I'd like us to build a valve guitar combo amplifier: one box with three ten-inch speakers, reverb and tremolo. It's for working players who do clubs and small halls and want a hand-built amp that can still be repaired in twenty years. Think 150 a year from our own small shop. It's a premium product, so sound, finish and service come before cost, but there's no volume to pay back expensive tooling.

One person has to get it from the car to the stage. Keep it under 30 kg complete, and within 700 mm wide, 750 mm high and 300 mm deep over everything except the mains cord. Whatever it's lifted by must hold three times the amp's weight. Players set it while standing behind it, so the controls must be reached and read from there. Other gear gets slid across it in the van, so no knob or switch may stand above the top of the cabinet. I want at least 30 W into its own speakers. It runs on 120 V, 60 Hz from a grounded three-pin wall socket. It needs two guitar inputs and a footswitch connection to stop the tremolo, all for ordinary 6.35 mm plugs.

With the amp closed up, nobody may be able to touch mains or high voltage, and a stray hand shouldn't meet a hot output valve. The high voltage should fall below 60 V within a minute of switching off. A repairer should be able to take all the electronics out as one unit, with hand tools.

# The design

## What the brief asks of the box

The hard limits are 30 kg, 700 × 750 × 300 mm and a lifting point good for three times the weight. Three speakers, four iron-cored parts and a steel chassis take much of the mass, so the wood has to be light. Output valves run at about 200 °C at the glass, so they need air, distance from wood and a guard. The worst load is a jerk on the handle: 27.3 kg × 9.81 × 3 = 803 N.

## Three speakers in a triangle

A 10-inch speaker has a 258 mm rim. Three in a row with 2 mm gaps need 778 mm, which is too wide, and a column is too high. A triangle at 260 mm pitch is 518 mm wide and 483 mm high.

I put two speakers below and one above. Two above would set a magnet straight in front of one power valve, 20 mm from its glass. With one in the centre, the nearest magnet corner is 28 mm from the nearest glass.

The speakers are 8 ohm, 20 W each. In parallel they make 8 / 3 = 2.67 ohm and take 60 W.

## Controls sunk into the rear of the top

A panel on the front can't be read from behind, and one on top leaves the knobs proud. So the top has a recess, 470 mm wide and open at the rear, and the chassis hangs under it. The panel lies 19 mm below the covered top. Knob tops end 0.5 mm below the surface. Toggle levers standing 12 mm out of their bushes would just reach it at mid-throw, so these stand out 10 mm and end 2 mm below. Ticks alone don't tell the controls apart, so the plate also carries their names, in engraved capitals 5 mm high that are upright for a player behind. Because the recess is open behind, the whole chassis slides out backwards with its knobs on.

## A light shell

The shell holds about 10 litres of wood. In MDF, at about 750 kg/m³ against 500 for pine, it would weigh some 2.5 kg more and use nearly all the mass margin. I choose 18 mm edge-glued pine, with 19 finger steps at each corner for long-grain glue area. The router leaves round inside corners, so each finger root gets a 6 mm relief. Outer edges are rounded to 12 mm for the cloth covering.

The baffle is plywood, routed from 18 mm to 12 mm inside a 30 mm border. The border holds the grille cloth 6 mm off the wood, which also leaves room for the 1 mm flanges of the speakers' T-nuts.

## The handle and soft pine

A bought leather handle with a spring-steel core hooks round two steel mounts. At 803 N each mount lifts 402 N. The strap ends leave at 27°, so they also pull inward with 402 / tan 27° = 789 N, 9 mm above the covered top. That tips the mounts. I estimate up to 1,090 N in one screw, still to be tested.

The T-nuts under the top have 17 mm flanges, 203 mm² each, so the pine sees 1,090 / 203 = 5.4 MPa. I estimate that it bears about 7.5 MPa. The baffle's 12.7 mm flange has only half that area. There is about 27 mm under the strap for fingers.

## A chassis that slides in and is drawn up

The chassis is a channel of 2 mm steel, 520 × 140 × 85 mm, with return lips and welded ends. Loaded, it weighs about 11 kg. Holding that up while starting screws from above is no job for one person, so stepped pine runners carry it to a stop. Three M5 screws then lift it 2 mm. The third screw holds a 3 mm steel stay at the outer end of the 3.6 kg mains transformer.

Valves hang below the deck, which keeps their glass apart from the wiring. Their heat still rises to it, so the temperature inside must be tested. Power valve glass is 25 mm from the upper back. Air enters through the 116 mm opening between the rear panels and leaves by two slots in the upper one. A cage of 1 mm galvanised sheet with 6 mm slots guards the power valves and rectifier. Left open toward the baffle, it would let a hand that goes in under it and up the far side touch glass, so it has a fourth slotted side there. An aluminium shield, clamped to both lips, closes the chassis mouth.

## Reverb away from the transformer

A spring tank suits the valve circuit, and its 425 mm fits the 564 mm floor. There it sits about 400 mm below the mains transformer, whose field it would pick up as hum. It rests on foam inside a bag.

## Making 150 a year

Nothing here needs a mould or a die. Boards and panels are routed; cleats and runners are sawn, with steps and scallops routed. Chassis, stay and cage are laser cut and folded, so holes must stay clear of bends. The cage's fourth side stays flat and is spot-welded to two lips. The control plate is laser cut and engraved. Cloth is stretched and glued or stapled by hand, with margins turned out of sight. The circuit board is for leaded parts, soldered by hand, which aren't in the model yet. Speakers, valves, transformers, tank, controls, handle, feet, piping and fasteners are bought.

## Order of assembly

1. Glue the shell; add cleats and runners; cover it; fit feet, T-nuts and handle.
2. Set the baffle's T-nuts, wrap it in its cloth, screw on the covered front panel, and fix this front to its cleats from behind. These screws sit 27 mm from the sides, so a long driver passes the 20 mm rear cleats.
3. Mount the speakers and the tank.
4. Wire and test the chassis outside, slide it in, draw it up and plug in the leads.
5. Screw on the rear panels, the upper one to the chassis too.

## Check against the brief

- **Size:** met. 602 mm wide, 653 mm high with the handle, 256 mm deep over the screw heads.
- **Mass:** to be weighed. The pieces weigh 27.0 kg; with the full cord and wiring I expect 27.3 kg of the 30 allowed, before the parts on the board.
- **Lifting at three times the weight:** to be tested. The pine holds only by estimate, at 5.4 MPa against 7.5, and the screws' preload must still be allowed for; the handle and mounts must be ordered for at least 883 N, three times the weight of the full 30 kg, as the parts on the board will add to the 803 N.
- **Controls from behind, none proud:** to be tested on each amplifier. The knobs have only 0.5 mm to spare, so a thin top board would leave them proud; the toggles have 2 mm. Before release, the board's least thickness must be set or a shorter knob chosen. The dials and the engraved names face a player behind.
- **30 W:** to be tested; I expect about 35 W.
- **Reverb and tremolo:** to be tested.
- **Mains supply:** met; the transformer is wound for 120 V and the cord has a grounded plug.
- **Inputs and footswitch:** met. The footswitch jack is under the deck behind the upper back, so it is found by feel.
- **No access to mains or high voltage:** met. The closed chassis covers the live terminals, but the leads of the output transformer, choke and reverb transformer run outside it for a short way. A hand can reach them there, and their own insulation would be all that guards it, so each bundle has a second insulating sleeve, from its coil through the grommet. The thickest bundle is 5.8 mm, and its 7 mm sleeve passes the grommet's 8 mm bore. The insulation is tested on every amplifier.
- **No hot valve within reach:** met. The cage stands all round the power valves and rectifier, and its slots are too narrow for a finger. As the fourth side slows the air, the glass temperature must still be tested.
- **Below 60 V in a minute:** to be tested; I estimate 33 s, but the capacitors and bleed resistor that decide it must first be specified.
- **Electronics out as one unit:** met. Remove the upper back, unplug the leads, free the cord's clip and undo three screws. The reverb tank, which has only springs and coils, stays in the cabinet with the speakers.
- **Repair in twenty years:** not shown. Valves plug in and units unscrew, but a list of spares and their sources has to be drawn up.
- **Cost:** not costed.

The standby switch is a 250 V toggle. In the high-voltage line, at about 435 V DC, it could arc or break down to its metal lever, so it mutes the signal instead. Closed, it joins the grid feeds of the two output valves, after their coupling capacitors, and the opposed signals cancel. It meets only the grid bias and the drive there, about 100 V at most. The rectifier warms up slowly enough for that, but the output valves stay hot in standby.

Some weak spots stay open. A hard drop can bed the chassis screws' 15 mm washers into the pine; the runners then catch the chassis after 2 mm. Steel plates under the screw heads must spread that load. The handle is centred but the mains transformer isn't, so I expect the amplifier to hang about 7° sideways; the handle must move toward the transformer. The front panel and its piping also mask the top 33 mm of the upper speaker's cut-out, and about as much at the outer side of one lower speaker's, so the window must be reshaped.

design.py (build123d, millimetres) builds the pieces and their assembly, and ends with product, the parts list, where each made piece names the folder of its shop programs. Its other words: bodies: what moves as one, the first standing still; joins: how the copies of a body hold; joints: a tree, each at 0 in the pose drawn; holds_by: the pair that keeps a setting, or hand, or load; cables: drawn only; order: each copy with the way it comes from, and how far; show: about six seconds of the product at work; yearly: how many are made in a year; spec: the ratings, loads, sizes and flows of such a product. Part 1 of 2:

FILE: design.py
"""Valve guitar combo amplifier: 35 W, three 10-inch speakers, spring reverb and tremolo."""

from math import atan2, cos, degrees, radians, sin, tan

from build123d import *


# Shell; its front lies at y = 0
WIDTH, HEIGHT, DEPTH, WALL, EDGE_R = 600, 595, 250, 18, 12
FINGERS, RELIEF_D = 19, 6  # finger joints with relieved roots
RECESS_W, RECESS_Y, RECESS_R, RECESS_EDGE_R = 470, 165, 12, 6
CLOTH, TURN_IN, FRONT_TURN_IN = 1, 15, 10  # coverings and the margins that are turned in
SEAM_X, SEAM_GAP = 264, 0.6
FOOT_D, FOOT_H, FOOT_X, FOOT_IN = 34, 18, 252, 35
FLOOR = FOOT_H + CLOTH + WALL
INSIDE_W, INSIDE_H = WIDTH - 2 * WALL, HEIGHT - 2 * WALL
MID, CEILING = FLOOR + INSIDE_H / 2, FLOOR + INSIDE_H
ROOF = CEILING + WALL + CLOTH
FEET = [(x, y) for x in (-FOOT_X, FOOT_X) for y in (FOOT_IN, DEPTH - FOOT_IN)]

# Front; x and y from its middle
PLY, BEAD, WINDOW_BEAD = 12, 2.5, 2
FRONT_W, FRONT_H = (size - 4 * CLOTH - 2 * BEAD for size in (INSIDE_W, INSIDE_H))
FRONT_R, FRONT_EDGE_R = 4, 3
WINDOW_W, WINDOW_H, WINDOW_DROP, WINDOW_LEAN, WINDOW_R, WINDOW_EDGE_R = 454, 422, 32, 8, 44, 8
BAFFLE_W, BAFFLE_H = INSIDE_W - 6, INSIDE_H - 6
BORDER_W, BORDER_H, BORDER_R = 30, 6, 30  # raised border that holds the grille cloth off the baffle
BAFFLE_Y = 2 * PLY + BORDER_H + 3 * CLOTH
RIM_D, RIM_T, CUTOUT_D, BOLT_CIRCLE, BASKET_H = 258, 5, 228, 245, 84  # 10-inch speaker
SPEAKER_PITCH, SPEAKER_DROP = 260, 130
SPEAKERS = [(-SPEAKER_PITCH / 2, -SPEAKER_DROP), (SPEAKER_PITCH / 2, -SPEAKER_DROP), (0, SPEAKER_PITCH * sin(radians(60)) - SPEAKER_DROP)]
SPEAKER_BOLTS = [(x + p.position.X, y + p.position.Y) for x, y in SPEAKERS for p in PolarLocations(BOLT_CIRCLE / 2, 4, 45)]
FRONT_SCREWS = [(x, y) for x in (-260, 0, 260) for y in (-258, 0, 258) if x or y]
STAPLE_PITCH, STAPLES_A_SIDE = 120, 5  # only every fifth staple is drawn

# Cleats and rear panels
CLEAT, WIDE_CLEAT, CLEAT_L, REAR_PLY = 20, 38, INSIDE_H - 1, 6
BAFFLE_BOLT_X, REAR_SCREW_X = 255, 270  # a long driver passes the rear cleats on its way to the baffle screws
CLEAT_YS = (BAFFLE_Y + 2 * CLOTH + CLEAT / 2, DEPTH - REAR_PLY - 2 * CLOTH - CLEAT / 2)
CLEAT_SCREW_ZS, BAFFLE_BOLT_ZS, REAR_SCREW_ZS = (-215, 0, 215), (-240, -35, 95, 240), (-245, -110, 110, 245)
BAFFLE_BOLTS = [(x, z) for x in (-BAFFLE_BOLT_X, BAFFLE_BOLT_X) for z in BAFFLE_BOLT_ZS]
SCALLOP_AT, SCALLOP_R = ((SPEAKER_PITCH - INSIDE_W) / 2, -SPEAKER_DROP), RIM_D / 2 + 4  # room for a speaker's rim
CLIP_Y, CLIP_W, CLIP_T, CLIP_REACH, CORD_D = 185, 12, 1.5, 12, 8  # P-clips, halfway up the sides
UPPER_H, LOWER_H, REAR_R, REAR_EDGE_R = 250, 185, 4, 3
UPPER_Z, LOWER_Z = (BAFFLE_H - UPPER_H) / 2, (LOWER_H - BAFFLE_H) / 2
VENT_L, VENT_W, VENTS = 180, 45, ((-140, -60), (140, -60))
TOP_TURN_IN = 5

# Holes for fasteners
PILOT, SMALL_PILOT, M4_CLEAR, M5_CLEAR, M4_CLINCH, M5_CLINCH = 2.8, 2.4, 4.5, 7, 5.4, 6.4
LOOSE_CLEAR, LID_CLEAR, SMALL_CLEAR, SINK_D, SMALL_SINK_D = 5, 6, 4, 8, 7
M4_WASHER_T, M5_WASHER_T, LOCK_T = 1, 1.2, 0.5
TNUT_D, TNUT_L, TNUT_FLANGE, TNUT_T = 5.5, 9, 12.7, 1
WIDE_FLANGE = 17  # the handle's T-nuts, which bear on soft pine

# Handle: the core hooks round two footman loops, and the strap runs over it, round both eyes and back under the welt
HANDLE_Y, MOUNT_X, ARCH_ANGLE, GRIP_ANGLE = 110, 85, 27, 14
STRAP_W, WELT_W, LEATHER = 22, 28, 3
CORE_W, CORE_T, EYE_R, EYE_ANGLE = 18, 2, 3.2, 225
BRIDGE_L, BRIDGE_H, BAR_D, BAR_BEND_R = 31, 9, 6, 4  # to the middle of the bar
MOUNT_W, MOUNT_T, MOUNT_PITCH = 12, 2, 48
MOUNT_BOLTS = [(x, HANDLE_Y + s * MOUNT_PITCH / 2) for x in (-MOUNT_X, MOUNT_X) for s in (-1, 1)]
ARCH_R = MOUNT_X / sin(radians(ARCH_ANGLE))
LOOP_R = EYE_R + CORE_T + LEATHER / 2
WELT_R = ARCH_R + EYE_R - LEATHER / 2
UNDER_R = WELT_R - LEATHER
AHEAD, BELOW = ARCH_R * sin(radians(ARCH_ANGLE - GRIP_ANGLE)), UNDER_R - ARCH_R * cos(radians(ARCH_ANGLE - GRIP_ANGLE))
RETURN_R = (AHEAD**2 + BELOW**2 - LOOP_R**2) / (2 * (BELOW + LOOP_R))
RETURN_ANGLE = degrees(atan2(AHEAD, RETURN_R - BELOW))
CORE_ARCS = [(ARCH_R + EYE_R + CORE_T / 2, -ARCH_ANGLE), (EYE_R + CORE_T / 2, -EYE_ANGLE)]
WELT_ARCS = [(WELT_R, -GRIP_ANGLE)]
STRAP_ARCS = [(ARCH_R + LOOP_R, -ARCH_ANGLE), (LOOP_R, ARCH_ANGLE - GRIP_ANGLE - RETURN_ANGLE - 180), (RETURN_R, RETURN_ANGLE), (UNDER_R, GRIP_ANGLE - 0.2)]

# Chassis: a lipped channel with welded ends; its wall faces the baffle, with the control panel above and the valve deck below
CHASSIS_L, CHASSIS_H, CHASSIS_D, STEEL, BEND_R, WELD_GAP = 520, 140, 85, 2, 2, 0.3
CHASSIS_Y = DEPTH - REAR_PLY - CLOTH - CHASSIS_D
CONTROL_IN, SOCKET_IN, PLATE_T, SHIELD_T = 47, 42, 1, 1
CHASSIS = Pos(0, CHASSIS_Y, CEILING - CLOTH - CHASSIS_H / 2) * Rot(90, 0, 0)
PANEL = Pos(0, CHASSIS_H / 2, -CONTROL_IN) * Rot(-90, 0, 0)
DECK = Pos(0, -CHASSIS_H / 2, -SOCKET_IN) * Rot(90, 0, 0)
GRIP = STEEL + PLATE_T
LIP, LIP_SCREW_IN, LID_SCREW_XS = 20, 13, (-200, 0, 200)
LID_SCREWS = [(x, s * (CHASSIS_H / 2 - LIP_SCREW_IN)) for s in (-1, 1) for x in LID_SCREW_XS]
SHIELD_L, SHIELD_H = CHASSIS_L, 132
SHIELD_Z = MID + BAFFLE_H / 2 - TOP_TURN_IN - 0.5 - SHIELD_H / 2

RUNNER_L, RUNNER_H, RUNNER_STEP, RUNNER_GAP, RUNNER_SCREWS = 110, 30, 9, 2, (-25, 25)
RUNNER_Y = CLEAT_YS[1] - (CLEAT + RUNNER_L) / 2 - 1
RUNNER_Z = CEILING - CLOTH - CHASSIS_H - RUNNER_GAP + RUNNER_STEP - RUNNER_H / 2
RUNNER_STOP = CHASSIS_Y - 1 - RUNNER_Y

# Control panel
HANGER_X, HANGER_Y, STAY_Y = 250, 205, 95
HANGERS = [(-HANGER_X, HANGER_Y), (HANGER_X, HANGER_Y), (HANGER_X, STAY_Y)]
CONTROLS = ["volume", "treble", "bass", "middle", "reverb", "speed", "intensity"]
TOGGLES = ["standby", "power"]  # standby joins the output valves' grid feeds on the board, which mutes them
FIRST_KNOB_X, KNOB_PITCH, SWEEP, THROW = -185, 35, 300, 30
KNOB_XS = [FIRST_KNOB_X + k * KNOB_PITCH for k in range(len(CONTROLS))]
SWITCH_XS, PIVOT_Z = (150, 173), 5
INPUTS, LAMP_X, FUSE_X = [(-214, -12), (-214, 12)], 95, 205
BUSH, SWITCH_BUSH, LAMP_BUSH, PHONO_BUSH, BUSH_PLAY = 9.5, 12, 16, 6, 0.5  # 3/8-32, M12, M16 and M6 bushes
QUARTER_INCH = 6.35  # control shafts, and jacks to IEC 60603-11
BUSH_FLAT = 1  # keys the switches, fuse holder and lamp holder in D-shaped holes
TAB_X, TAB_HOLE = -10.8, 3.2  # the potentiometers' locating tabs
PLATE_L, PLATE_W, TICKS, TICK_FROM, TICK_TO = 456, 68, 11, 12, 16
LETTER_W, LETTER_H, LETTER_PITCH, STROKE, NAMES_Y = 2.4, 5, 3.6, 0.5, 25
LETTERS = dict(  # lines through a grid of 3 x 5 points, each point a column and a row
    a="0003142320 0222", b="0004142312211000 0212", d="00041423211000", e="20000424 0212", i="1410", l="040020", m="0004122420", n="00042024",
    o="01031423211001", p="000414231202", r="000414231202 1220", s="231403211001", t="0424 1410", u="0401102124", v="041024", w="0400122024", y="041224 1210")
KNOB_D, KNOB_H, KNOB_EDGE_R, KNOB_LIFT = 20, 17, 2, 1.5
KNOB_BORE, BORE_DEPTH, SKIRT_D, SKIRT_DEPTH, SET_Z = 6.4, 13, 16, 3.5, 7.5
POINTER_W, POINTER_DEPTH = 1.5, 0.5

# Valve deck
NOVAL_XS, NOVAL_D, NOVAL_PITCH, NOVAL_PINS = (-220, -165, -110, -55, 0), 19, 28.6, 11.9  # B9A
OCTAL_XS, OCTAL_D, OCTAL_PITCH, OCTAL_PINS = (65, 125, 185), 27, 40, 17.5  # international octal
SADDLE_T, RETAINER_T, SOCKET_H, SOCKET_PILOT = 0.8, 0.5, 4, 2.3
SOCKET_SCREWS = [(x + s * pitch / 2, 0, z) for xs, pitch, z in ((NOVAL_XS, NOVAL_PITCH, SADDLE_T), (OCTAL_XS, OCTAL_PITCH, SADDLE_T + RETAINER_T)) for x in xs for s in (-1, 1)]
DECK_JACKS, PHONOS, GLAND = [(-27, -24), (-82, -24)], [(-192, -24), (-137, -24)], (228, -20)
EARTH, LUG_T = (240, 26), 0.8
CAGE_X, CAGE_L, CAGE_H, CAGE_D, CAGE_T, CAGE_R, CAGE_RELIEF, CAGE_LIP = OCTAL_XS[1], 174, 111, 62, 1, 1, 3, 14
EAR_L, EAR_W, CAGE_SCREWS = 18, 31, [(x, 12) for x in (-97, 97)]
SLOTS, SLOT_PITCH, SLOT_W, SLOT_MARGIN = 16, 10, 6, 12

# Chassis wall
POWER_AT, POWER_W, POWER_H, STACK, BELL_W, BELL_H, BELL_D, BELL_R = (205, 5), 80, 96, 50, 50, 64, 20, 8  # EI 96
BELL_WINDOW = (BELL_W + 2, BELL_H + 2, BELL_R + 1)
POWER_BOLTS = [(POWER_AT[0] + x, POWER_AT[1] + y) for y in (-40, 40) for x in (-32, 32)]
IRONS = [(95, 76, 5), (0, 57, 2), (-160, 48, 4)]  # output transformer, choke, reverb transformer: x, core width, leads
IRON_PITCH = {76: 90.5, 57: 71.4, 48: 60.3}  # channel frames with holes 3 9/16, 2 13/16 and 2 3/8 inch apart
IRON_FOOT_T, GROMMET_Y, GROMMET_D = 1.2, -54, 11
IRON_BOLTS = [(x + s * IRON_PITCH[core] / 2, 0) for x, core, _ in IRONS for s in (-1, 1)]
STAY_L, STAY_H, STAY_W, STAY_T, STAY_R = 94, 33, 28, 3, 3
BOARD_AT, BOARD_L, BOARD_H, BOARD_T, BOARD_HOLE, POST_D, POST_L = (-45, 7), 410, 96, 1.6, 4.5, 7.1, 12
POSTS = [(x, y) for x in (-198, -66, 66, 198) for y in (-32, 32)]
BOARD = CHASSIS * Pos(*BOARD_AT, -POST_L) * Rot(180, 0, 0)

PANEL_HOLES = [(*at, BUSH + BUSH_PLAY) for at in [(x, 0) for x in KNOB_XS] + INPUTS]
KEYED_HOLES = [*[(x, SWITCH_BUSH) for x in (*SWITCH_XS, FUSE_X)], (LAMP_X, LAMP_BUSH)]
COVERED_HOLES = [*[(x, y - CHASSIS_Y - CONTROL_IN, M5_CLINCH) for x, y in HANGERS[:2]], *[(x + TAB_X, 0, TAB_HOLE) for x in KNOB_XS]]
DECK_HOLES = [(*EARTH, 4), *[(x, y, SOCKET_PILOT) for x, y, _ in SOCKET_SCREWS], *[(CAGE_X + x, y, M4_CLINCH) for x, y in CAGE_SCREWS]]
DECK_HOLES += [(x, y, d + BUSH_PLAY) for x, y, d in (
    *[(x, 0, NOVAL_D) for x in NOVAL_XS], *[(x, 0, OCTAL_D) for x in OCTAL_XS],
    *[(*at, BUSH) for at in DECK_JACKS], *[(*at, PHONO_BUSH) for at in PHONOS], (*GLAND, LAMP_BUSH))]
LIP_HOLES = [(*at, M4_CLINCH) for at in LID_SCREWS]
WALL_HOLES = [*[(*at, LOOSE_CLEAR) for at in POWER_BOLTS], *[(*at, M4_CLINCH) for at in IRON_BOLTS], *[(x, GROMMET_Y, GROMMET_D) for x, _, _ in IRONS],
              *[(BOARD_AT[0] + x, BOARD_AT[1] + y, POST_D) for x, y in POSTS]]

# Solder pads for the flying leads, along the board's two long edges
PAD_Y, PAD_PITCH = 43, 7.5
VALVE_ROW = ("V1.1 V1.2 V1.3 V1.6 V1.7 V1.8 V2.2 V2.7 V2.3 V2.8 V2.1 V2.6 T3.1 T3.2 J6.1 J6.2 V3.2 V3.1 V3.3 V3.8 V3.7 V3.6 J4.2 J4.1 V4.2 V4.3 "
             "V4.1 V4.7 V4.8 V4.6 V5.2 V5.3 V5.8 V5.7 V5.1 V5.6 J3.1 J3.2 L1.2 L1.1 T2.2 V6.5 V6.8 V6.4 V7.5 V7.8 V7.4 T1.6 T1.11 T1.4 V8.8").split()
PADS = {name: ((k - (len(VALVE_ROW) - 1) / 2) * PAD_PITCH, PAD_Y) for k, name in enumerate(VALVE_ROW)}
for part, x, count in (("J1", -230, 3), ("J2", -207.5, 3), *[(f"RV{k + 1}", x, 3) for k, x in enumerate(KNOB_XS)], ("SW1", 137.5, 2)):
    PADS |= {f"{part}.{n + 1}": (x - BOARD_AT[0] + (n - 1) * PAD_PITCH, -PAD_Y) for n in range(count)}

# Reverb tank
TANK_L, TANK_W, TANK_H, TANK_R, TANK_Y, FOAM, BAG_FLAP = 425, 110, 33, 4, 120, 6, 25
TANK_SOCKET_XS, BAG_HOLE = (-150, 150), 14
BAG_SCREWS = [(s * (TANK_L + BAG_FLAP) / 2, TANK_Y + y) for s in (-1, 1) for y in (-35, 35)]
MAINS_PLUG = Pos(60, 330, 13) * Rot(0, -90, 0)

UP, DOWN = (Align.CENTER, Align.CENTER, Align.MIN), (Align.CENTER, Align.CENTER, Align.MAX)


def ring(d, count, z=0):
    return [(p.position.X, p.position.Y, z) for p in PolarLocations(d / 2, count, 90 + 180 / count).local_locations]


def iron_leads(core, count):
    return [(x, -0.42 * core, 0.42 * core - y) for x, y, _ in ring(4, count)]  # gathered in a sleeve, which isn't drawn


# Tips of the solder lugs on bought parts, in the order of their numbers
LUG_L = 6
POT_LUGS = [(x, -16, -11) for x in (-PAD_PITCH, 0, PAD_PITCH)]
JACK_LUGS = [(x, 0, -36) for x in (-6, 0, 6)]  # tip, sleeve, break contact
SWITCH_LUGS = [(0, y, -25) for y in (-8, 8)]
LAMP_LUGS = FUSE_LUGS = [(x, 0, -36) for x in (-3.5, 3.5)]
PHONO_LUGS = [(0, y, -14) for y in (-1.5, 1.5)]
NOVAL_LUGS, OCTAL_LUGS = ring(16, 10, -11)[:9], ring(21, 8, -13)
SPEAKER_LUGS = [(x, -72, 72) for x in (-10, 10)]
POWER_LEADS = [(x, y, -BELL_D) for x, y in ((-10, 22), (14, 22), (6, -22), (-17, 8), (14, -22), (-17, 14), (-2, -22), (-10, -22), (-17, -8), (-17, -14), (-17, 2))]


# ---------------------------------------------------------------- cabinet
def finger_slots(length, first):
    """Centres of the slots at both ends of a shell board, and of the reliefs at their roots."""
    finger, nudge = DEPTH / FINGERS, RELIEF_D / 3
    slots = [(s * (length - WALL) / 2, (k + 0.5) * finger) for s in (-1, 1) for k in range(first, FINGERS, 2)]
    roots = [(s * (length / 2 - WALL + nudge), k * finger + nudge * (-1) ** (k + first)) for s in (-1, 1) for k in range(1, FINGERS)]
    return slots, roots


def board_blank(length, grow=0, recess=False):
    """A shell board with its outer face up and rounded over; grow gives its size when covered."""
    with BuildPart() as board:
        with Locations((0, DEPTH / 2, -grow)):
            Box(length + 2 * grow, DEPTH + 2 * grow, WALL + 2 * grow, align=UP)
        fillet(board.edges() - board.edges().group_by(Axis.Z)[0], EDGE_R + grow)
        if recess:
            with BuildPart(mode=Mode.INTERSECT) as rim:
                with BuildSketch(Plane.XY.offset(-WALL)), Locations((0, RECESS_Y + DEPTH / 2)):
                    Rectangle(2 * length, 4 * DEPTH)
                    RectangleRounded(RECESS_W - 2 * grow, DEPTH - 2 * grow, RECESS_R - grow, mode=Mode.SUBTRACT)
                extrude(amount=2 * WALL + grow)
                fillet(rim.faces().sort_by(Axis.Z)[-1].inner_wires()[0].edges(), RECESS_EDGE_R + grow)
    return board.part


def jointed_board(length, first, recess=False):
    slots, roots = finger_slots(length, first)
    with BuildPart() as board:
        add(board_blank(length, recess=recess))
        with BuildSketch():
            with Locations(slots):
                Rectangle(WALL, DEPTH / FINGERS)
            with Locations(roots):
                Circle(RELIEF_D / 2)
        extrude(amount=WALL, mode=Mode.SUBTRACT)
    return board.part


SIDE_PILOTS = [*[(z, y) for z in CLEAT_SCREW_ZS for y in CLEAT_YS], (0, CLIP_Y),
               *[(s * (RUNNER_Z - RUNNER_STEP / 2 - MID), RUNNER_Y + y) for s in (-1, 1) for y in RUNNER_SCREWS]]


def make_side():
    with BuildPart() as side:
        add(jointed_board(HEIGHT, 1))
        with Locations(SIDE_PILOTS):
            Cylinder(PILOT / 2, WALL - 4, align=UP, mode=Mode.SUBTRACT)
    return side.part


def make_top():
    with BuildPart() as top:
        add(jointed_board(WIDTH, 0, recess=True))
        with Locations(HANGERS):
            Hole(M5_CLEAR / 2)
        with Locations(MOUNT_BOLTS):
            Hole(TNUT_D / 2)
    return top.part


def make_bottom():
    with BuildPart() as bottom:
        add(jointed_board(WIDTH, 0))
        with Locations(FEET + BAG_SCREWS):
            Hole(PILOT / 2)
    return bottom.part


def cleat(width, screw_x, heights, d):
    """A cleat along z, screwed to the side at x = 0, with holes along y for the panel that it carries."""
    with BuildPart() as batten:
        with Locations((-width / 2, 0)):
            Box(width, CLEAT, CLEAT_L)
        with Locations([Pos(-width, 0, z) * Rot(0, -90, 0) for z in CLEAT_SCREW_ZS]):
            CounterSinkHole(M4_CLEAR / 2, SINK_D / 2, counter_sink_angle=90)
        with Locations([Pos(screw_x - INSIDE_W / 2, 0, z) * Rot(90, 0, 0) for z in heights]):
            Hole(d / 2)
    return batten.part


def make_front_cleat():
    with BuildPart() as batten:
        add(cleat(WIDE_CLEAT, BAFFLE_BOLT_X, BAFFLE_BOLT_ZS, M4_CLEAR))
        with BuildSketch(Plane.XZ), Locations(SCALLOP_AT):
            Circle(SCALLOP_R)
        extrude(amount=CLEAT, both=True, mode=Mode.SUBTRACT)
    return batten.part


def make_rear_cleat():
    return cleat(CLEAT, REAR_SCREW_X, REAR_SCREW_ZS, PILOT)


def make_runner():
    """Its step stops the chassis under the screw holes; it is countersunk on both faces, and fits left or right."""
    with BuildPart() as runner:
        Box(WIDE_CLEAT, RUNNER_L, RUNNER_H)
        with Locations((0, RUNNER_STOP + RUNNER_L / 2, RUNNER_H / 2)):
            Box(WIDE_CLEAT, RUNNER_L, 2 * RUNNER_STEP, mode=Mode.SUBTRACT)
        with Locations([Pos(s * WIDE_CLEAT / 2, y, -RUNNER_STEP / 2) * Rot(0, s * 90, 0) for s in (-1, 1) for y in RUNNER_SCREWS]):
            CounterSinkHole(M4_CLEAR / 2, SINK_D / 2, counter_sink_angle=90)
    return runner.part


def shell_end(grow):
    """The glued-up shell with its cleats, as the side covering meets it."""
    with BuildPart() as shell:
        with Locations((0, DEPTH / 2, 0)):
            Box(WIDTH + 2 * grow, DEPTH + 2 * grow, HEIGHT + 2 * grow)
        fillet(shell.edges(), EDGE_R + grow)
        with Locations([(0, y + s * (CLEAT / 2 + grow + DEPTH / 2), 0) for y, s in zip(CLEAT_YS, (-1, 1))]):
            Box(INSIDE_W - 2 * grow, DEPTH, INSIDE_H - 2 * grow, mode=Mode.SUBTRACT)
    return shell.part


def make_side_covering():
    """Runs round both corners to the seams, and is turned in onto the cleats, where it stops buzz."""
    with BuildPart() as covering:
        add(shell_end(CLOTH))
        add(shell_end(0), mode=Mode.SUBTRACT)
        split(bisect_by=Plane.YZ.offset(SEAM_X))
    return covering.part


def board_covering(bare_to, recess):
    with BuildPart() as covering:
        add(board_blank(WIDTH, CLOTH, recess))
        add(board_blank(WIDTH, 0, recess), mode=Mode.SUBTRACT)
        with Locations((0, (TURN_IN + bare_to) / 2)):
            Box(WIDTH, bare_to - TURN_IN, WALL, mode=Mode.SUBTRACT)
        Box(2 * (SEAM_X - SEAM_GAP), 3 * DEPTH, 3 * WALL, mode=Mode.INTERSECT)
    return covering.part


def make_top_covering():
    with BuildPart() as covering:
        add(board_covering(RECESS_Y - TURN_IN, True))
        with Locations(HANGERS):
            Hole(M5_CLEAR / 2)
        with Locations(MOUNT_BOLTS):
            Hole(TNUT_D / 2)
    return covering.part


def make_bottom_covering():
    return board_covering(DEPTH - TURN_IN, False)

def window(grow=0):
    half, lean = WINDOW_W / 2 + grow / cos(radians(WINDOW_LEAN)), tan(radians(WINDOW_LEAN))
    high = WINDOW_H / 2 + grow
    with BuildSketch() as opening:
        Polygon([(x * half + y * high * lean, y * high - WINDOW_DROP) for x, y in ((-1, -1), (1, -1), (1, 1), (-1, 1))], align=None)
        fillet(opening.vertices(), WINDOW_R + grow)
    return opening.face()


def front_outline(grow=0):
    with BuildSketch() as outline:
        RectangleRounded(FRONT_W + 2 * grow, FRONT_H + 2 * grow, FRONT_R + max(grow, 0))
        add(window(-grow), mode=Mode.SUBTRACT)
    return outline.face()


def front_blank(grow=0):
    with BuildPart() as panel:
        extrude(Pos(0, 0, -grow) * front_outline(grow), PLY + 2 * grow)
        fillet(panel.faces().sort_by(Axis.Z)[-1].inner_wires()[0].edges(), WINDOW_EDGE_R + grow)
        fillet(panel.faces().sort_by(Axis.Z)[-1].outer_wire().edges(), FRONT_EDGE_R + grow)
    return panel.part


def make_front_panel():
    with BuildPart() as panel:
        add(front_blank())
        with Locations(FRONT_SCREWS):
            Cylinder(SMALL_PILOT / 2, PLY - 3, align=UP, mode=Mode.SUBTRACT)
    return panel.part

def wrapped(covered, wood, bare):
    """Cloth over a panel's face and edges, turned onto its back as far as the outline that stays bare."""
    with BuildPart() as cloth:
        add(covered)
        add(wood, mode=Mode.SUBTRACT)
        extrude(bare, 2 * CLOTH, both=True, mode=Mode.SUBTRACT)
    return cloth.part


def make_front_covering():
    return wrapped(front_blank(CLOTH), front_blank(), front_outline(-FRONT_TURN_IN))


def piping(outline, bead_at, bead, flange_at, flange):
    """A bead with its flange, laid round an outline; the section's x points outward."""
    path = outline.outer_wire()
    with BuildPart() as trim:
        with BuildSketch(Plane(path.edges().sort_by(Axis.Y)[-1].center(), (0, 1, 0), (1, 0, 0))):
            with Locations(bead_at):
                Circle(bead / 2)
            with Locations(flange_at):
                Rectangle(*flange)
        sweep(path=path)
    return trim.part


def make_edge_piping():
    return piping(front_outline(CLOTH), (BEAD / 2 + 0.1, PLY), BEAD, (0.4, PLY / 2), (0.8, PLY))


def make_window_piping():
    return piping(window(-CLOTH), (-WINDOW_BEAD / 2, -0.1), WINDOW_BEAD, (4, -CLOTH), (10, 0.4))


def sheet_outline(height, grow=0, vents=()):
    """The baffle or a rear panel."""
    with BuildSketch() as outline:
        RectangleRounded(BAFFLE_W + 2 * grow, height + 2 * grow, REAR_R + max(grow, 0))
        for at in vents:
            with Locations(at):
                SlotOverall(VENT_L - 2 * grow, VENT_W - 2 * grow, mode=Mode.SUBTRACT)
    return outline.face()


def baffle_blank(grow=0):
    with BuildPart() as panel:
        extrude(Pos(0, 0, -grow) * sheet_outline(BAFFLE_H, grow), PLY + BORDER_H + 2 * grow)
        if grow:
            fillet(panel.edges().filter_by(Plane.XY), grow)
    return panel.part


def baffle_field():
    """What lies inside the baffle's border."""
    with BuildSketch() as field:
        RectangleRounded(BAFFLE_W - 2 * BORDER_W, BAFFLE_H - 2 * BORDER_W, BORDER_R)
    return field.face()


def make_baffle():
    with BuildPart() as baffle:
        add(baffle_blank())
        extrude(Pos(0, 0, PLY) * baffle_field(), BORDER_H, mode=Mode.SUBTRACT)
        with Locations(SPEAKERS):
            Hole(CUTOUT_D / 2)
        with Locations(SPEAKER_BOLTS):
            Hole(TNUT_D / 2)
        with Locations(BAFFLE_BOLTS):
            Hole(PILOT / 2)
        with Locations([Pos(*at) * Rot(180, 0, 0) for at in FRONT_SCREWS]):
            CounterSinkHole(SMALL_CLEAR / 2, SMALL_SINK_D / 2, counter_sink_angle=90)
    return baffle.part


def make_grille_cloth():
    # The open, striped weave comes with the cloth and is drawn as a plain sheet
    return wrapped(baffle_blank(CLOTH), baffle_blank(), sheet_outline(BAFFLE_H, -TURN_IN))


def rear_blank(height, grow=0, vents=()):
    with BuildPart() as panel:
        extrude(Pos(0, 0, -grow) * sheet_outline(height, grow, vents), REAR_PLY + 2 * grow)
        fillet(panel.edges().group_by(Axis.Z)[-1], REAR_EDGE_R + grow)
    return panel.part


def rear_screws(middle):
    return [(x, z - middle) for x in (-REAR_SCREW_X, REAR_SCREW_X) for z in REAR_SCREW_ZS if z * middle > 0]


def lid_screws(middle):
    """The screws into the chassis's lips, on a panel whose middle lies at that height."""
    return [(x, CHASSIS.position.Z + y - middle) for x, y in LID_SCREWS]


def rear_panel(height, middle, vents=()):
    with BuildPart() as panel:
        add(rear_blank(height, 0, vents))
        with Locations(rear_screws(middle)):
            Hole(LOOSE_CLEAR / 2)
    return panel.part


def make_upper_back():
    with BuildPart() as panel:
        add(rear_panel(UPPER_H, UPPER_Z, VENTS))
        with Locations(lid_screws(MID + UPPER_Z)):
            Hole(LID_CLEAR / 2)
    return panel.part


def make_lower_back():
    return rear_panel(LOWER_H, LOWER_Z)


def upper_back_bare():
    rise = (TURN_IN - TOP_TURN_IN) / 2
    return Pos(0, rise) * sheet_outline(UPPER_H + 2 * rise, -TURN_IN, [(x, y - rise) for x, y in VENTS])


def make_upper_back_covering():
    with BuildPart() as covering:
        add(wrapped(rear_blank(UPPER_H, CLOTH, VENTS), rear_blank(UPPER_H, 0, VENTS), upper_back_bare()))
        with Locations(lid_screws(MID + UPPER_Z)):
            Hole(LID_CLEAR / 2)
    return covering.part


def make_lower_back_covering():
    return wrapped(rear_blank(LOWER_H, CLOTH), rear_blank(LOWER_H), sheet_outline(LOWER_H, -TURN_IN))


def make_shield():
    """Lines the upper back, and is clamped on both lips of the chassis, which closes and earths it."""
    with BuildPart() as shield:
        with BuildSketch():
            RectangleRounded(SHIELD_L, SHIELD_H, 4)
            with Locations(lid_screws(SHIELD_Z)):
                Circle(LID_CLEAR / 2, mode=Mode.SUBTRACT)
        extrude(amount=SHIELD_T)
    return shield.part


def make_tank_pad():
    with BuildPart() as pad:
        with BuildSketch():
            RectangleRounded(TANK_L, TANK_W, TANK_R)
        extrude(amount=FOAM)
    return pad.part


def tank_block(height, grow=0):
    with BuildPart() as block:
        Box(TANK_L + 2 * grow, TANK_W + 2 * grow, height + grow, align=UP)
        fillet(block.edges() - block.edges().group_by(Axis.Z)[0], TANK_R + grow)
    return block.part


def make_tank_bag():
    with BuildPart() as bag:
        add(tank_block(FOAM + TANK_H, CLOTH))
        Box(TANK_L + 2 * BAG_FLAP, TANK_W + 2 * CLOTH, CLOTH, align=UP)
        add(tank_block(FOAM + TANK_H), mode=Mode.SUBTRACT)
        with Locations([Pos(x, TANK_W / 2, FOAM + TANK_H / 2) * Rot(90, 0, 0) for x in TANK_SOCKET_XS]):
            Hole(BAG_HOLE / 2, 2 * CLOTH)
    return bag.part


# ---------------------------------------------------------------- handle, bought with its mounts; no stitches drawn
def arched(arcs, thickness, width):
    """A strip that follows arcs (middle radius, degrees) both ways from the crown; z = 0 in the eyes."""
    with BuildPart() as strip:
        with BuildSketch(Plane.XZ):
            with BuildLine():
                at, heading = (0, arcs[0][0] - ARCH_R * cos(radians(ARCH_ANGLE))), (1, 0)
                for radius, angle in arcs:
                    arc = JernArc(at, heading, radius, angle)
                    at, heading = arc @ 1, arc % 1
            trace(line_width=thickness)
        extrude(amount=width / 2, both=True)
        mirror(about=Plane.YZ)
    return strip.part


def make_handle_core():
    return arched(CORE_ARCS, CORE_T, CORE_W)


def make_handle_strap():
    return arched(STRAP_ARCS, LEATHER, STRAP_W)


def welt_outline():
    half = WELT_R * radians(GRIP_ANGLE)
    with BuildSketch() as outline:
        with BuildLine():
            for s in (-1, 1):
                ThreePointArc((-half, s * STRAP_W / 2), (0, s * WELT_W / 2), (half, s * STRAP_W / 2))
                Line((s * half, -STRAP_W / 2), (s * half, STRAP_W / 2))
        make_face()
    return outline.face()


def make_handle_welt():
    with BuildPart() as welt:
        add(arched(WELT_ARCS, LEATHER, 2 * WELT_W))
        extrude(welt_outline(), MOUNT_X, both=True, mode=Mode.INTERSECT)
    return welt.part


def make_handle_mount():
    leg = BRIDGE_L / 2
    with BuildPart() as mount:
        with BuildLine(Plane.YZ):
            FilletPolyline((-leg, 0), (-leg, BRIDGE_H), (leg, BRIDGE_H), (leg, 0), radius=BAR_BEND_R)
        with BuildSketch(), Locations((0, -leg)):
            Circle(BAR_D / 2)
        sweep()
        with BuildSketch(), GridLocations(0, leg + MOUNT_PITCH / 2, 1, 2):
            SlotCenterToCenter(MOUNT_PITCH / 2 - leg, MOUNT_W, rotation=90)
        extrude(amount=MOUNT_T)
        with GridLocations(0, MOUNT_PITCH, 1, 2):
            Hole(M4_CLEAR / 2)
    return mount.part


# ---------------------------------------------------------------- chassis
def keyed(d, play=0):
    """The section of a bush with a flat; with play, its hole."""
    with BuildSketch() as section:
        Circle((d + play) / 2)
        with Locations((d + play / 2 - BUSH_FLAT, 0)):
            Rectangle(d, d, mode=Mode.SUBTRACT)
    return section.face()


def keyed_holes():
    return [Pos(x, 0) * keyed(d, 0.3) for x, d in KEYED_HOLES]


def make_chassis():
    with BuildPart() as chassis:
        with BuildSketch(Plane.YZ):
            RectangleRounded(CHASSIS_H, CHASSIS_D, STEEL + BEND_R, align=(Align.CENTER, Align.MAX))
            offset(amount=-STEEL, mode=Mode.SUBTRACT)
            with Locations((0, -CHASSIS_D)):
                Rectangle(CHASSIS_H - 2 * LIP, CHASSIS_D, mode=Mode.SUBTRACT)
        extrude(amount=CHASSIS_L / 2, both=True)
        for face, holes in ((Pos(), WALL_HOLES), (PANEL, PANEL_HOLES + COVERED_HOLES), (DECK, DECK_HOLES), (Pos(0, 0, STEEL - CHASSIS_D), LIP_HOLES)):
            with BuildSketch(face):
                for x, y, d in holes:
                    with Locations((x, y)):
                        Circle(d / 2)
            extrude(amount=-STEEL, mode=Mode.SUBTRACT)
        with BuildSketch(PANEL):
            add(keyed_holes())
        extrude(amount=-STEEL, mode=Mode.SUBTRACT)
        with BuildSketch(), Locations(POWER_AT):
            RectangleRounded(*BELL_WINDOW)
        extrude(amount=-STEEL, mode=Mode.SUBTRACT)
    return chassis.part


def make_chassis_end():
    with BuildPart() as end:
        with BuildSketch():
            RectangleRounded(CHASSIS_D - 2 * STEEL - WELD_GAP, CHASSIS_H - 2 * (STEEL + WELD_GAP), BEND_R)
        extrude(amount=STEEL)
    return end.part


STAY = Pos(POWER_AT[0] - POWER_W / 2, CHASSIS_Y - STACK, CEILING)
STAY_NUT = (HANGER_X - STAY.position.X, STAY_Y - STAY.position.Y)
STAY_BOLTS = [(x - STAY.position.X, y + CHASSIS.position.Z - CEILING) for x, y in POWER_BOLTS[2:]]


def make_transformer_stay():
    """Hangs the power transformer's outer end from the third screw in the top."""
    with BuildPart() as stay:
        with BuildSketch(Plane.YZ):
            RectangleRounded(2 * STAY_W, 2 * STAY_H, STAY_T + STAY_R, align=Align.MAX)
            offset(amount=-STAY_T, mode=Mode.SUBTRACT)
            Rectangle(STAY_W, STAY_H, align=Align.MAX, mode=Mode.INTERSECT)
        extrude(amount=STAY_L)
        with Locations(STAY_NUT):
            Hole(M5_CLINCH / 2)
        with Locations(Plane.XZ), Locations(STAY_BOLTS):
            Hole(LOOSE_CLEAR / 2)
    return stay.part


def cage_slots(across, count=SLOTS):
    """Air slots, too narrow for a finger, in a wall of that width."""
    with BuildSketch() as slots:
        with GridLocations(SLOT_PITCH, 0, count, 1):
            SlotOverall(across - 2 * SLOT_MARGIN, SLOT_W, rotation=90)
    return slots.sketch


def make_valve_cage():
    """Keeps fingers and cords off the power valves and rectifier; it stands on the deck at z = 0, with lips for its fourth side."""
    half, back, floor, r = (CAGE_L - CAGE_T) / 2, (CAGE_T - CAGE_D) / 2, CAGE_H - CAGE_T / 2, CAGE_R + CAGE_T / 2
    with BuildPart() as cage:
        with BuildSketch(Plane.XY.offset(CAGE_RELIEF)):  # back, side and lip
            with BuildLine():
                FilletPolyline((0, back), (half, back), (half, -back), (half - CAGE_LIP, -back), radius=r)
            trace(line_width=CAGE_T)
        extrude(amount=CAGE_H - 2 * CAGE_RELIEF)
        with BuildSketch(Plane.YZ):  # floor
            with BuildLine():
                FilletPolyline((back, CAGE_H - CAGE_RELIEF), (back, floor), (CAGE_D / 2, floor), radius=r)
            trace(line_width=CAGE_T)
        extrude(amount=CAGE_L / 2 - CAGE_RELIEF)
        with BuildSketch(Plane.XZ.offset(CAGE_RELIEF - CAGE_D / 2)):  # ear, clear of the lip's bend
            with BuildLine():
                FilletPolyline((half, CAGE_RELIEF), (half, CAGE_T / 2), (CAGE_L / 2 + EAR_L, CAGE_T / 2), radius=r)
            trace(line_width=CAGE_T)
        extrude(amount=EAR_W)
        mirror(about=Plane.YZ)
        for wall, across in ((Pos(0, back, CAGE_H / 2) * Rot(90, 0, 0), CAGE_H), (Pos(0, 0, floor), CAGE_D)):
            extrude(wall * cage_slots(across), CAGE_T, both=True, mode=Mode.SUBTRACT)
        with Locations(CAGE_SCREWS):
            Hole(LOOSE_CLEAR / 2)
    return cage.part


def make_cage_front():
    """The cage's fourth side, toward the baffle; its ends are left solid for the spot welds."""
    with BuildPart() as front:
        with BuildSketch():
            RectangleRounded(CAGE_L, CAGE_H - 2 * CAGE_RELIEF, CAGE_R)
        extrude(amount=CAGE_T)
        extrude(cage_slots(CAGE_H, SLOTS - 2), CAGE_T, both=True, mode=Mode.SUBTRACT)
    return front.part


def capital(letter):
    """The faces of a single-stroke letter."""
    with BuildSketch() as strokes:
        for line in LETTERS[letter].split():
            points = [((int(x) - 1) * LETTER_W / 2, (int(y) - 2) * LETTER_H / 4) for x, y in zip(line[::2], line[1::2])]
            for (x0, y0), (x1, y1) in zip(points, points[1:]):
                with Locations(((x0 + x1) / 2, (y0 + y1) / 2)):
                    Rectangle(((x1 - x0) ** 2 + (y1 - y0) ** 2) ** 0.5 + STROKE, STROKE, rotation=degrees(atan2(y1 - y0, x1 - x0)))
    return strokes.faces()


def engraved_names():
    """The controls' names, upright for a player who stands behind."""
    return [Pos(x - (k - (len(name) - 1) / 2) * LETTER_PITCH, NAMES_Y) * Rot(0, 0, 180) * face
            for name, x in zip(CONTROLS + TOGGLES, (*KNOB_XS, *SWITCH_XS)) for k, letter in enumerate(name) for face in capital(letter)]


def make_control_plate():
    with BuildPart() as plate:
        with BuildSketch():
            RectangleRounded(PLATE_L, PLATE_W, 8)
            for x, y, d in PANEL_HOLES:
                with Locations((x, y)):
                    Circle(d / 2, mode=Mode.SUBTRACT)
            add(keyed_holes(), mode=Mode.SUBTRACT)
        extrude(amount=PLATE_T)
        with BuildSketch(Plane.XY.offset(PLATE_T)), Locations([(x, 0) for x in KNOB_XS]):  # dial ticks
            with PolarLocations((TICK_FROM + TICK_TO) / 2, TICKS, -90 - SWEEP / 2, SWEEP, endpoint=True):
                Rectangle(TICK_TO - TICK_FROM, 0.3)
        with BuildSketch(Plane.XY.offset(PLATE_T)):
            add(engraved_names())
        extrude(amount=-0.3, mode=Mode.SUBTRACT)
    return plate.part


def make_circuit_board():
    # Axial parts and flying leads, soldered from above as on an eyelet board, with plated holes for the eyelets
    with BuildPart() as board:
        Box(BOARD_L, BOARD_H, BOARD_T, align=UP)
        with Locations(POSTS):
            Hole(BOARD_HOLE / 2)
    return board.part


# ---------------------------------------------------------------- bought parts
def turned(*profile, lugs=()):
    """A round part from (radius, z) corners, with solder lugs under it."""
    with BuildPart() as part:
        with BuildSketch(Plane.XZ):
            Polygon(profile, align=None)
        revolve(axis=Axis.Z)
        if lugs:
            with Locations(lugs):
                Box(2.5, 0.8, LUG_L, align=UP)
    return part.part


def stepped(z, *steps, bore=0, lugs=()):
    """A round part that rises from z in steps of (diameter, top)."""
    profile = [(bore / 2, z)]
    for d, top in steps:
        profile += [(d / 2, profile[-1][1]), (d / 2, top)]
    return turned(*profile, (bore / 2, profile[-1][1]), lugs=lugs)


def screw(d, length, head, high):
    return turned((0, -length), (d / 2, -length), (d / 2, 0), (head / 2, 0), (head / 2, 0.4 * high), (0.3 * head, high), (0, high))


def wood_screw(d, length):
    return turned((0, -length), (d / 2, 1.2 * d - length), (d / 2, -d / 2), (d, 0), (0, 0))


def nut(d, flats, high):
    with BuildPart() as part:
        with BuildSketch():
            RegularPolygon(flats / 2, 6, major_radius=False)
            Circle(d / 2, mode=Mode.SUBTRACT)
        extrude(amount=high)
    return part.part


def make_tee_nut(flange=TNUT_FLANGE):
    return stepped(TNUT_T - TNUT_L, (TNUT_D, 0), (flange, TNUT_T), bore=4)


def make_chassis_screw():
    with BuildPart() as truss:
        with Locations((0, 0, -6)):
            Sphere(8.5)
        split(bisect_by=Plane.XY)
        Cylinder(2.5, 30, align=DOWN)
        with Locations(Pos(0, 0, 0.8), Pos(0, 0, 0.8) * Rot(0, 0, 90)):
            Box(5, 1, 2, align=UP, mode=Mode.SUBTRACT)
    return truss.part


def make_foot():
    return turned((2.25, 0), (FOOT_D / 2, 0), (FOOT_D / 2 - 1, FOOT_H - 2), (FOOT_D / 2 - 3, FOOT_H), (6, FOOT_H), (6, 9), (2.25, 9))


def make_staple():
    with BuildPart() as staple:
        with BuildSketch(Plane.YZ):
            Polygon((-5, -9), (-4.2, -9), (-4.2, 0), (4.2, 0), (4.2, -9), (5, -9), (5, 0.8), (-5, 0.8), align=None)
        extrude(amount=0.6, both=True)
    return staple.part


def make_speaker():
    rim, floor = RIM_D / 2, BASKET_H - 2
    with BuildPart() as speaker:
        add(turned((116, 0), (rim, 0), (rim, RIM_T), (117.5, RIM_T), (114, 16), (48, BASKET_H), (0, BASKET_H), (0, floor), (48, floor), (112.5, 15), (116, 4)))  # gasket and basket
        with BuildSketch(), PolarLocations(84, 4, 45):
            SlotOverall(70, 36, rotation=90)
        extrude(amount=BASKET_H, mode=Mode.SUBTRACT)
        add(turned((117, 2), (117, 3), (104, 3), (14, 52), (14, floor), (12, floor), (12, 51), (0, 47), (0, 46), (13.5, 51), (104, 2)))  # cone, coil and dust cap
        with Locations((0, 0, BASKET_H)):  # yoke and magnet
            Box(76, 50, 44, align=UP)
            with Locations((0, 0, 6)):
                Box(64, 50, 32, align=UP, mode=Mode.SUBTRACT)
            Cylinder(18, 44, align=UP)
        with PolarLocations(BOLT_CIRCLE / 2, 4, 45):
            Hole(2.75)
        with Locations(SPEAKER_LUGS):
            Box(5.2, 0.5, 14, align=DOWN)
    return speaker.part


def make_reverb_tank():
    with BuildPart() as tank:
        add(tank_block(TANK_H))
        with Locations([Pos(x, TANK_W / 2, TANK_H / 2) * Rot(-90, 0, 0) for x in TANK_SOCKET_XS]):
            Cylinder(4.15, 10, align=UP)
    return tank.part

def make_potentiometer():
    with BuildPart() as pot:
        add(stepped(-14, (24, -GRIP), (BUSH, 3.5), lugs=POT_LUGS))
        with Locations((TAB_X, 0, -GRIP)):
            Box(1.2, 2.4, 1.8, align=UP)
        with Locations((0, -12, -4.5)):
            Box(20, 12, 1.5)
        Hole(QUARTER_INCH / 2 + 0.05, 8)
    return pot.part


def make_knob():
    with BuildPart() as knob:
        Cylinder(KNOB_D / 2, KNOB_H, align=UP)  # knurled, drawn plain
        fillet(knob.edges().group_by(Axis.Z)[-1], KNOB_EDGE_R)
        Cylinder(SKIRT_D / 2, SKIRT_DEPTH, align=UP, mode=Mode.SUBTRACT)
        Cylinder(KNOB_BORE / 2, BORE_DEPTH, align=UP, mode=Mode.SUBTRACT)
        with Locations(Pos(0, 0, SET_Z) * Rot(-90, 0, 0)):  # M4 set screw
            Cylinder(2, KNOB_D, align=UP, mode=Mode.SUBTRACT)
        with BuildSketch(Plane.XY.offset(KNOB_H)):  # pointer line
            SlotCenterPoint((0, -KNOB_D / 2), (0, 0), POINTER_W)
        extrude(amount=-POINTER_DEPTH, mode=Mode.SUBTRACT)
    return knob.part


def make_jack():
    with BuildPart() as jack:
        add(stepped(-30, (19, 0), (BUSH, 7), lugs=JACK_LUGS))
        Hole(QUARTER_INCH / 2, 26)
    return jack.part


def make_toggle_switch():
    with BuildPart() as switch:
        add(stepped(-GRIP, (SWITCH_BUSH, 7), bore=6.1, lugs=SWITCH_LUGS))
        with Locations((SWITCH_BUSH - BUSH_FLAT, 0)):
            Box(SWITCH_BUSH, SWITCH_BUSH, 14, mode=Mode.SUBTRACT)
        with Locations((0, 0, -GRIP)):
            Box(15, 28, 17, align=DOWN)
    return switch.part


def make_toggle_lever():
    with BuildPart() as lever:
        Sphere(3)
        Cone(1.5, 2.5, 12, align=UP)
        fillet(lever.edges().group_by(Axis.Z)[-1], 1.8)
    return lever.part


def holder(bush, lugs):
    """A fuse or lamp holder: a flanged tube whose mouth takes a screwed cap."""
    with BuildPart() as tube:
        add(stepped(-30, (bush - 1.5, -12), (bush, 0), (bush + 4, 2), lugs=lugs))
        with Locations((bush - BUSH_FLAT, 0)):
            Box(bush, bush, 30, align=DOWN, mode=Mode.SUBTRACT)
        Hole(bush / 2 - 1.5, 5)
        Hole(bush / 2 - 3.4, 24)
    return tube.part


def saddle(pitch, d, thickness):
    with BuildPart() as plate:
        with BuildSketch():
            Circle(d / 2 + 3)
            SlotCenterToCenter(pitch, 8)
            Circle(d / 2, mode=Mode.SUBTRACT)
            with GridLocations(pitch, 0, 2, 1):
                Circle(1.7, mode=Mode.SUBTRACT)
        extrude(amount=thickness)
    return plate.part


def valve_socket(d, pitch, lugs, pins, pin_d):
    with BuildPart() as socket:
        add(stepped(lugs[0][2] + LUG_L, (d, SOCKET_H), lugs=lugs))
        add(saddle(pitch, d, SADDLE_T))
        with Locations(pins):
            Hole(pin_d / 2, 4.5)
    return socket.part

def make_noval_socket():
    with BuildPart() as socket:
        add(stepped(SADDLE_T, (23.6, 10), (24.6, 12), (23.6, 16), bore=22.6))  # beaded skirt for the can
        Box(NOVAL_PITCH, 7, 40, mode=Mode.SUBTRACT)  # slit for the screw heads
        add(valve_socket(NOVAL_D, NOVAL_PITCH, NOVAL_LUGS, ring(NOVAL_PINS, 10)[:9], 1))
    return socket.part


def make_valve_can():
    return turned((11.85, 6), (12.8, 6), (12.8, 60), (6, 60), (6, 59.5), (11.85, 59.5), (11.85, 12), (12.35, 12), (12.35, 10), (11.85, 10))


def make_valve_clamp():
    with BuildPart() as clamp:
        add(turned((14, 0), (19, 0), (19, 8), (16.5, 14), (16, 14), (16, 13), (18.5, 8), (18.5, RETAINER_T), (14, RETAINER_T)))
        Box(16, 40, 40, mode=Mode.INTERSECT)
        add(saddle(OCTAL_PITCH, OCTAL_D + 0.4, RETAINER_T))
    return clamp.part


def valve(base, glass, high, pins, pin_d):
    with BuildPart() as bulb:
        add(stepped(0, (base, 18), (glass, high)) if base != glass else stepped(0, (glass, high)))
        fillet(bulb.edges().group_by(Axis.Z)[-1], glass / 3)
        with Locations(pins):
            Cylinder(pin_d / 2, 8, align=DOWN)
    return bulb.part


def make_power_transformer():
    with BuildPart() as transformer:
        with BuildSketch(Plane.XY.offset(-BELL_D)):
            RectangleRounded(BELL_W, BELL_H, BELL_R)
        extrude(amount=STACK + 2 * BELL_D)
        fillet(transformer.edges().filter_by(Plane.XY), 5)
        Box(POWER_W, POWER_H, STACK, align=UP)
        with Locations([(x - POWER_AT[0], y - POWER_AT[1]) for x, y in POWER_BOLTS]):
            Hole(LOOSE_CLEAR / 2)
    return transformer.part


def iron(core):
    """A transformer or choke in a channel frame with two feet."""
    with BuildPart() as frame:
        with Locations((0, 0, 0.42 * core)):
            Box(0.62 * core, 0.84 * core, 0.48 * core)
        fillet(frame.edges().filter_by(Axis.Z), 0.1 * core)
        Box(core, core / 2, 0.84 * core, align=UP)
        Box(IRON_PITCH[core] + 11, core / 2, IRON_FOOT_T, align=UP)
        with GridLocations(IRON_PITCH[core], 0, 2, 1):
            Hole(2.4)
    return frame.part


def make_earth_lug():
    with BuildPart() as lug:
        add(stepped(0, (8, LUG_T), bore=4.3))
        with Locations((-8, 0)):
            Box(10, 4, LUG_T, align=UP)
    return lug.part


def make_cable_clip():
    outer = CORD_D / 2 + CLIP_T
    with BuildPart() as clip:
        with BuildSketch(Plane.YZ):
            with Locations((CLIP_REACH, 0)):
                Rectangle(CLIP_REACH + CLIP_W / 2, 2 * CLIP_T, align=(Align.MAX, Align.MIN))
            with Locations((CLIP_REACH, outer)):
                Circle(outer)
                Circle(CORD_D / 2, mode=Mode.SUBTRACT)
        extrude(amount=CLIP_W / 2, both=True)
        Hole(M4_CLEAR / 2)
    return clip.part


def make_mains_plug():
    with BuildPart() as plug:
        Box(26, 26, 32, align=UP)
        fillet(plug.edges().filter_by(Axis.Z), 5)
        with Locations((-4, 0, 32)), GridLocations(0, 12.7, 1, 2):
            Box(6.3, 1.5, 16, align=UP)
        with Locations((7.9, 0, 32)):
            Cylinder(2.4, 19, align=UP)
    return plug.part


# ---------------------------------------------------------------- places and wiring
FORWARD, BACKWARD, OVER = Rot(90, 0, 0), Rot(90, 180, 0), Rot(0, 180, 0)
FRONT, BAFFLE = Pos(0, PLY + CLOTH, MID) * FORWARD, Pos(0, BAFFLE_Y, MID) * FORWARD
UPPER, LOWER = (Pos(0, DEPTH - REAR_PLY, MID + z) * BACKWARD for z in (UPPER_Z, LOWER_Z))
FRONT_CLEATS, REAR_CLEATS = ([Pos(0, y, MID) * Rot(0, 0, turn) * Pos(INSIDE_W / 2, 0) for turn in (180, 0)] for y in CLEAT_YS)
RUNNERS = [Pos(s * (INSIDE_W - WIDE_CLEAT) / 2, RUNNER_Y, RUNNER_Z) for s in (-1, 1)]
LONG_SCREWS = [Pos(s * (INSIDE_W / 2 - WIDE_CLEAT), y, z) * Rot(0, -s * 90, 0) for s in (-1, 1) for y, z in (
    *[(CLEAT_YS[0], MID + z) for z in CLEAT_SCREW_ZS], *[(RUNNER_Y + y, RUNNER_Z - RUNNER_STEP / 2) for y in RUNNER_SCREWS])]
CLIPS = [Pos(s * INSIDE_W / 2, CLIP_Y, MID) * Rot(0, -s * 90, 0) for s in (-1, 1)]
HANDLE = Pos(0, HANDLE_Y, ROOF + BRIDGE_H)
ON_PLATE, ON_DECK = CHASSIS * PANEL * Pos(0, 0, PLATE_T), CHASSIS * DECK
POTS, SWITCHES = ([ON_PLATE * Pos(x, 0) for x in xs] for xs in (KNOB_XS, SWITCH_XS))
NOVALS, OCTALS = ([ON_DECK * Pos(x, 0) for x in xs] for xs in (NOVAL_XS, OCTAL_XS))
JACKS = [ON_PLATE * Pos(*at, -GRIP) for at in INPUTS] + [ON_DECK * Pos(*at, -STEEL) for at in DECK_JACKS]
PHONO_SOCKETS = [ON_DECK * Pos(*at) for at in PHONOS]
PHONO_PLUGS = [at * Pos(0, 0, 3) for at in PHONO_SOCKETS + [Pos(x, TANK_Y + TANK_W / 2, FLOOR + FOAM + TANK_H / 2) * BACKWARD for x in TANK_SOCKET_XS]]
LAMP, FUSE, POWER = ON_PLATE * Pos(LAMP_X, 0), ON_PLATE * Pos(FUSE_X, 0), CHASSIS * Pos(*POWER_AT)
CORD, SPEAKER_PLUG = ON_DECK * Pos(*GLAND), JACKS[2] * Pos(0, 0, 7)
SHIELD, CAGE = Pos(0, DEPTH - REAR_PLY - SHIELD_T, SHIELD_Z) * BACKWARD, ON_DECK * Pos(CAGE_X, 0)
LID_POINTS = [Pos(x, DEPTH + CLOTH, z) * BACKWARD for x, z in lid_screws(0)]
EARTH_POINT = ON_DECK * Pos(*EARTH, -STEEL) * Rot(180, 0, 0)
PANEL_NUTS, LAMP_NUT = SWITCHES + [FUSE * Pos(0, 0, -GRIP) * OVER], LAMP * Pos(0, 0, -GRIP) * OVER
CLINCH_NUTS = [*[CHASSIS * Pos(*at, -STEEL) * OVER for at in IRON_BOLTS], *[CHASSIS * Pos(*at, STEEL - CHASSIS_D) for at in LID_SCREWS],
               *[CAGE * Pos(*at, -STEEL) * OVER for at in CAGE_SCREWS]]
CONES = [BAFFLE * Pos(*at) * OVER * Rot(0, 0, turn) for at, turn in zip(SPEAKERS, (180, 180, 0))]

STAPLES = [BAFFLE * Rot(0, 0, 90 * side) * Pos(((BAFFLE_W, BAFFLE_H)[side % 2] - TURN_IN) / 2, (k - 2) * STAPLE_PITCH, -CLOTH / 2) * OVER
           for side in range(4) for k in range(STAPLES_A_SIDE)]


def way(place, point, direction=(0, 0, -1)):
    start = (place * Pos(*point)).position
    return start, (place * Pos(*point) * Pos(*direction)).position - start


def up_through(clip, aside=0):
    eye = (clip * Pos(0, CLIP_REACH + aside, CORD_D / 2 + CLIP_T)).position
    return [way(Pos(eye), (0, 0, z), (0, 0, 1)) for z in (-CLIP_W, CLIP_W)]


# Where each wire leaves its terminal: points and directions
ENDS = {}
for kind, first, places, lugs, direction in (
        ("V", 1, NOVALS, NOVAL_LUGS, -1), ("V", 6, OCTALS, OCTAL_LUGS, -1), ("RV", 1, POTS, POT_LUGS, -1), ("J", 1, JACKS, JACK_LUGS, -1),
        ("J", 5, PHONO_SOCKETS, PHONO_LUGS, -1), ("SW", 1, SWITCHES, SWITCH_LUGS, -1), ("LP", 1, [LAMP], LAMP_LUGS, -1), ("F", 1, [FUSE], FUSE_LUGS, -1),
        ("T", 1, [POWER], POWER_LEADS, -1), ("LS", 1, CONES, SPEAKER_LUGS, 1), ("P", 1, [SPEAKER_PLUG], [(-1.5, 0, 35), (1.5, 0, 35)], 1),
        ("P", 2, PHONO_PLUGS, [(0, 0, 24)], 1), ("W", 1, [CORD], ring(3.5, 3, -14), -1), ("E", 1, [EARTH_POINT], [(-11, 0, 2 * LUG_T)], 1)):
    ENDS |= {f"{kind}{k}.{n}": [way(at, lug, (0, 0, direction))] for k, at in enumerate(places, first) for n, lug in enumerate(lugs, 1)}
for part, (x, core, count) in zip(("T2", "L1", "T3"), IRONS):
    for n, (lead, spot) in enumerate(zip(iron_leads(core, count), ring(4, count, -STEEL / 2)), 1):
        ENDS[f"{part}.{n}"] = [way(CHASSIS * Pos(x, 0), lead, (0, -1, 0)), way(CHASSIS * Pos(x, GROMMET_Y), spot)]
for name, at, aside in zip(("P4.1", "P5.1"), PHONO_PLUGS[2:], (-2, 2)):
    ENDS[name] += [way(at, (0, 30, 46), (0, 1, 0)), *up_through(CLIPS[0], aside)]
ENDS["E1.1"].append(way(EARTH_POINT, (-10, 22, 55), (0, 1, 0)))  # slack, so that the earth core is the last to part
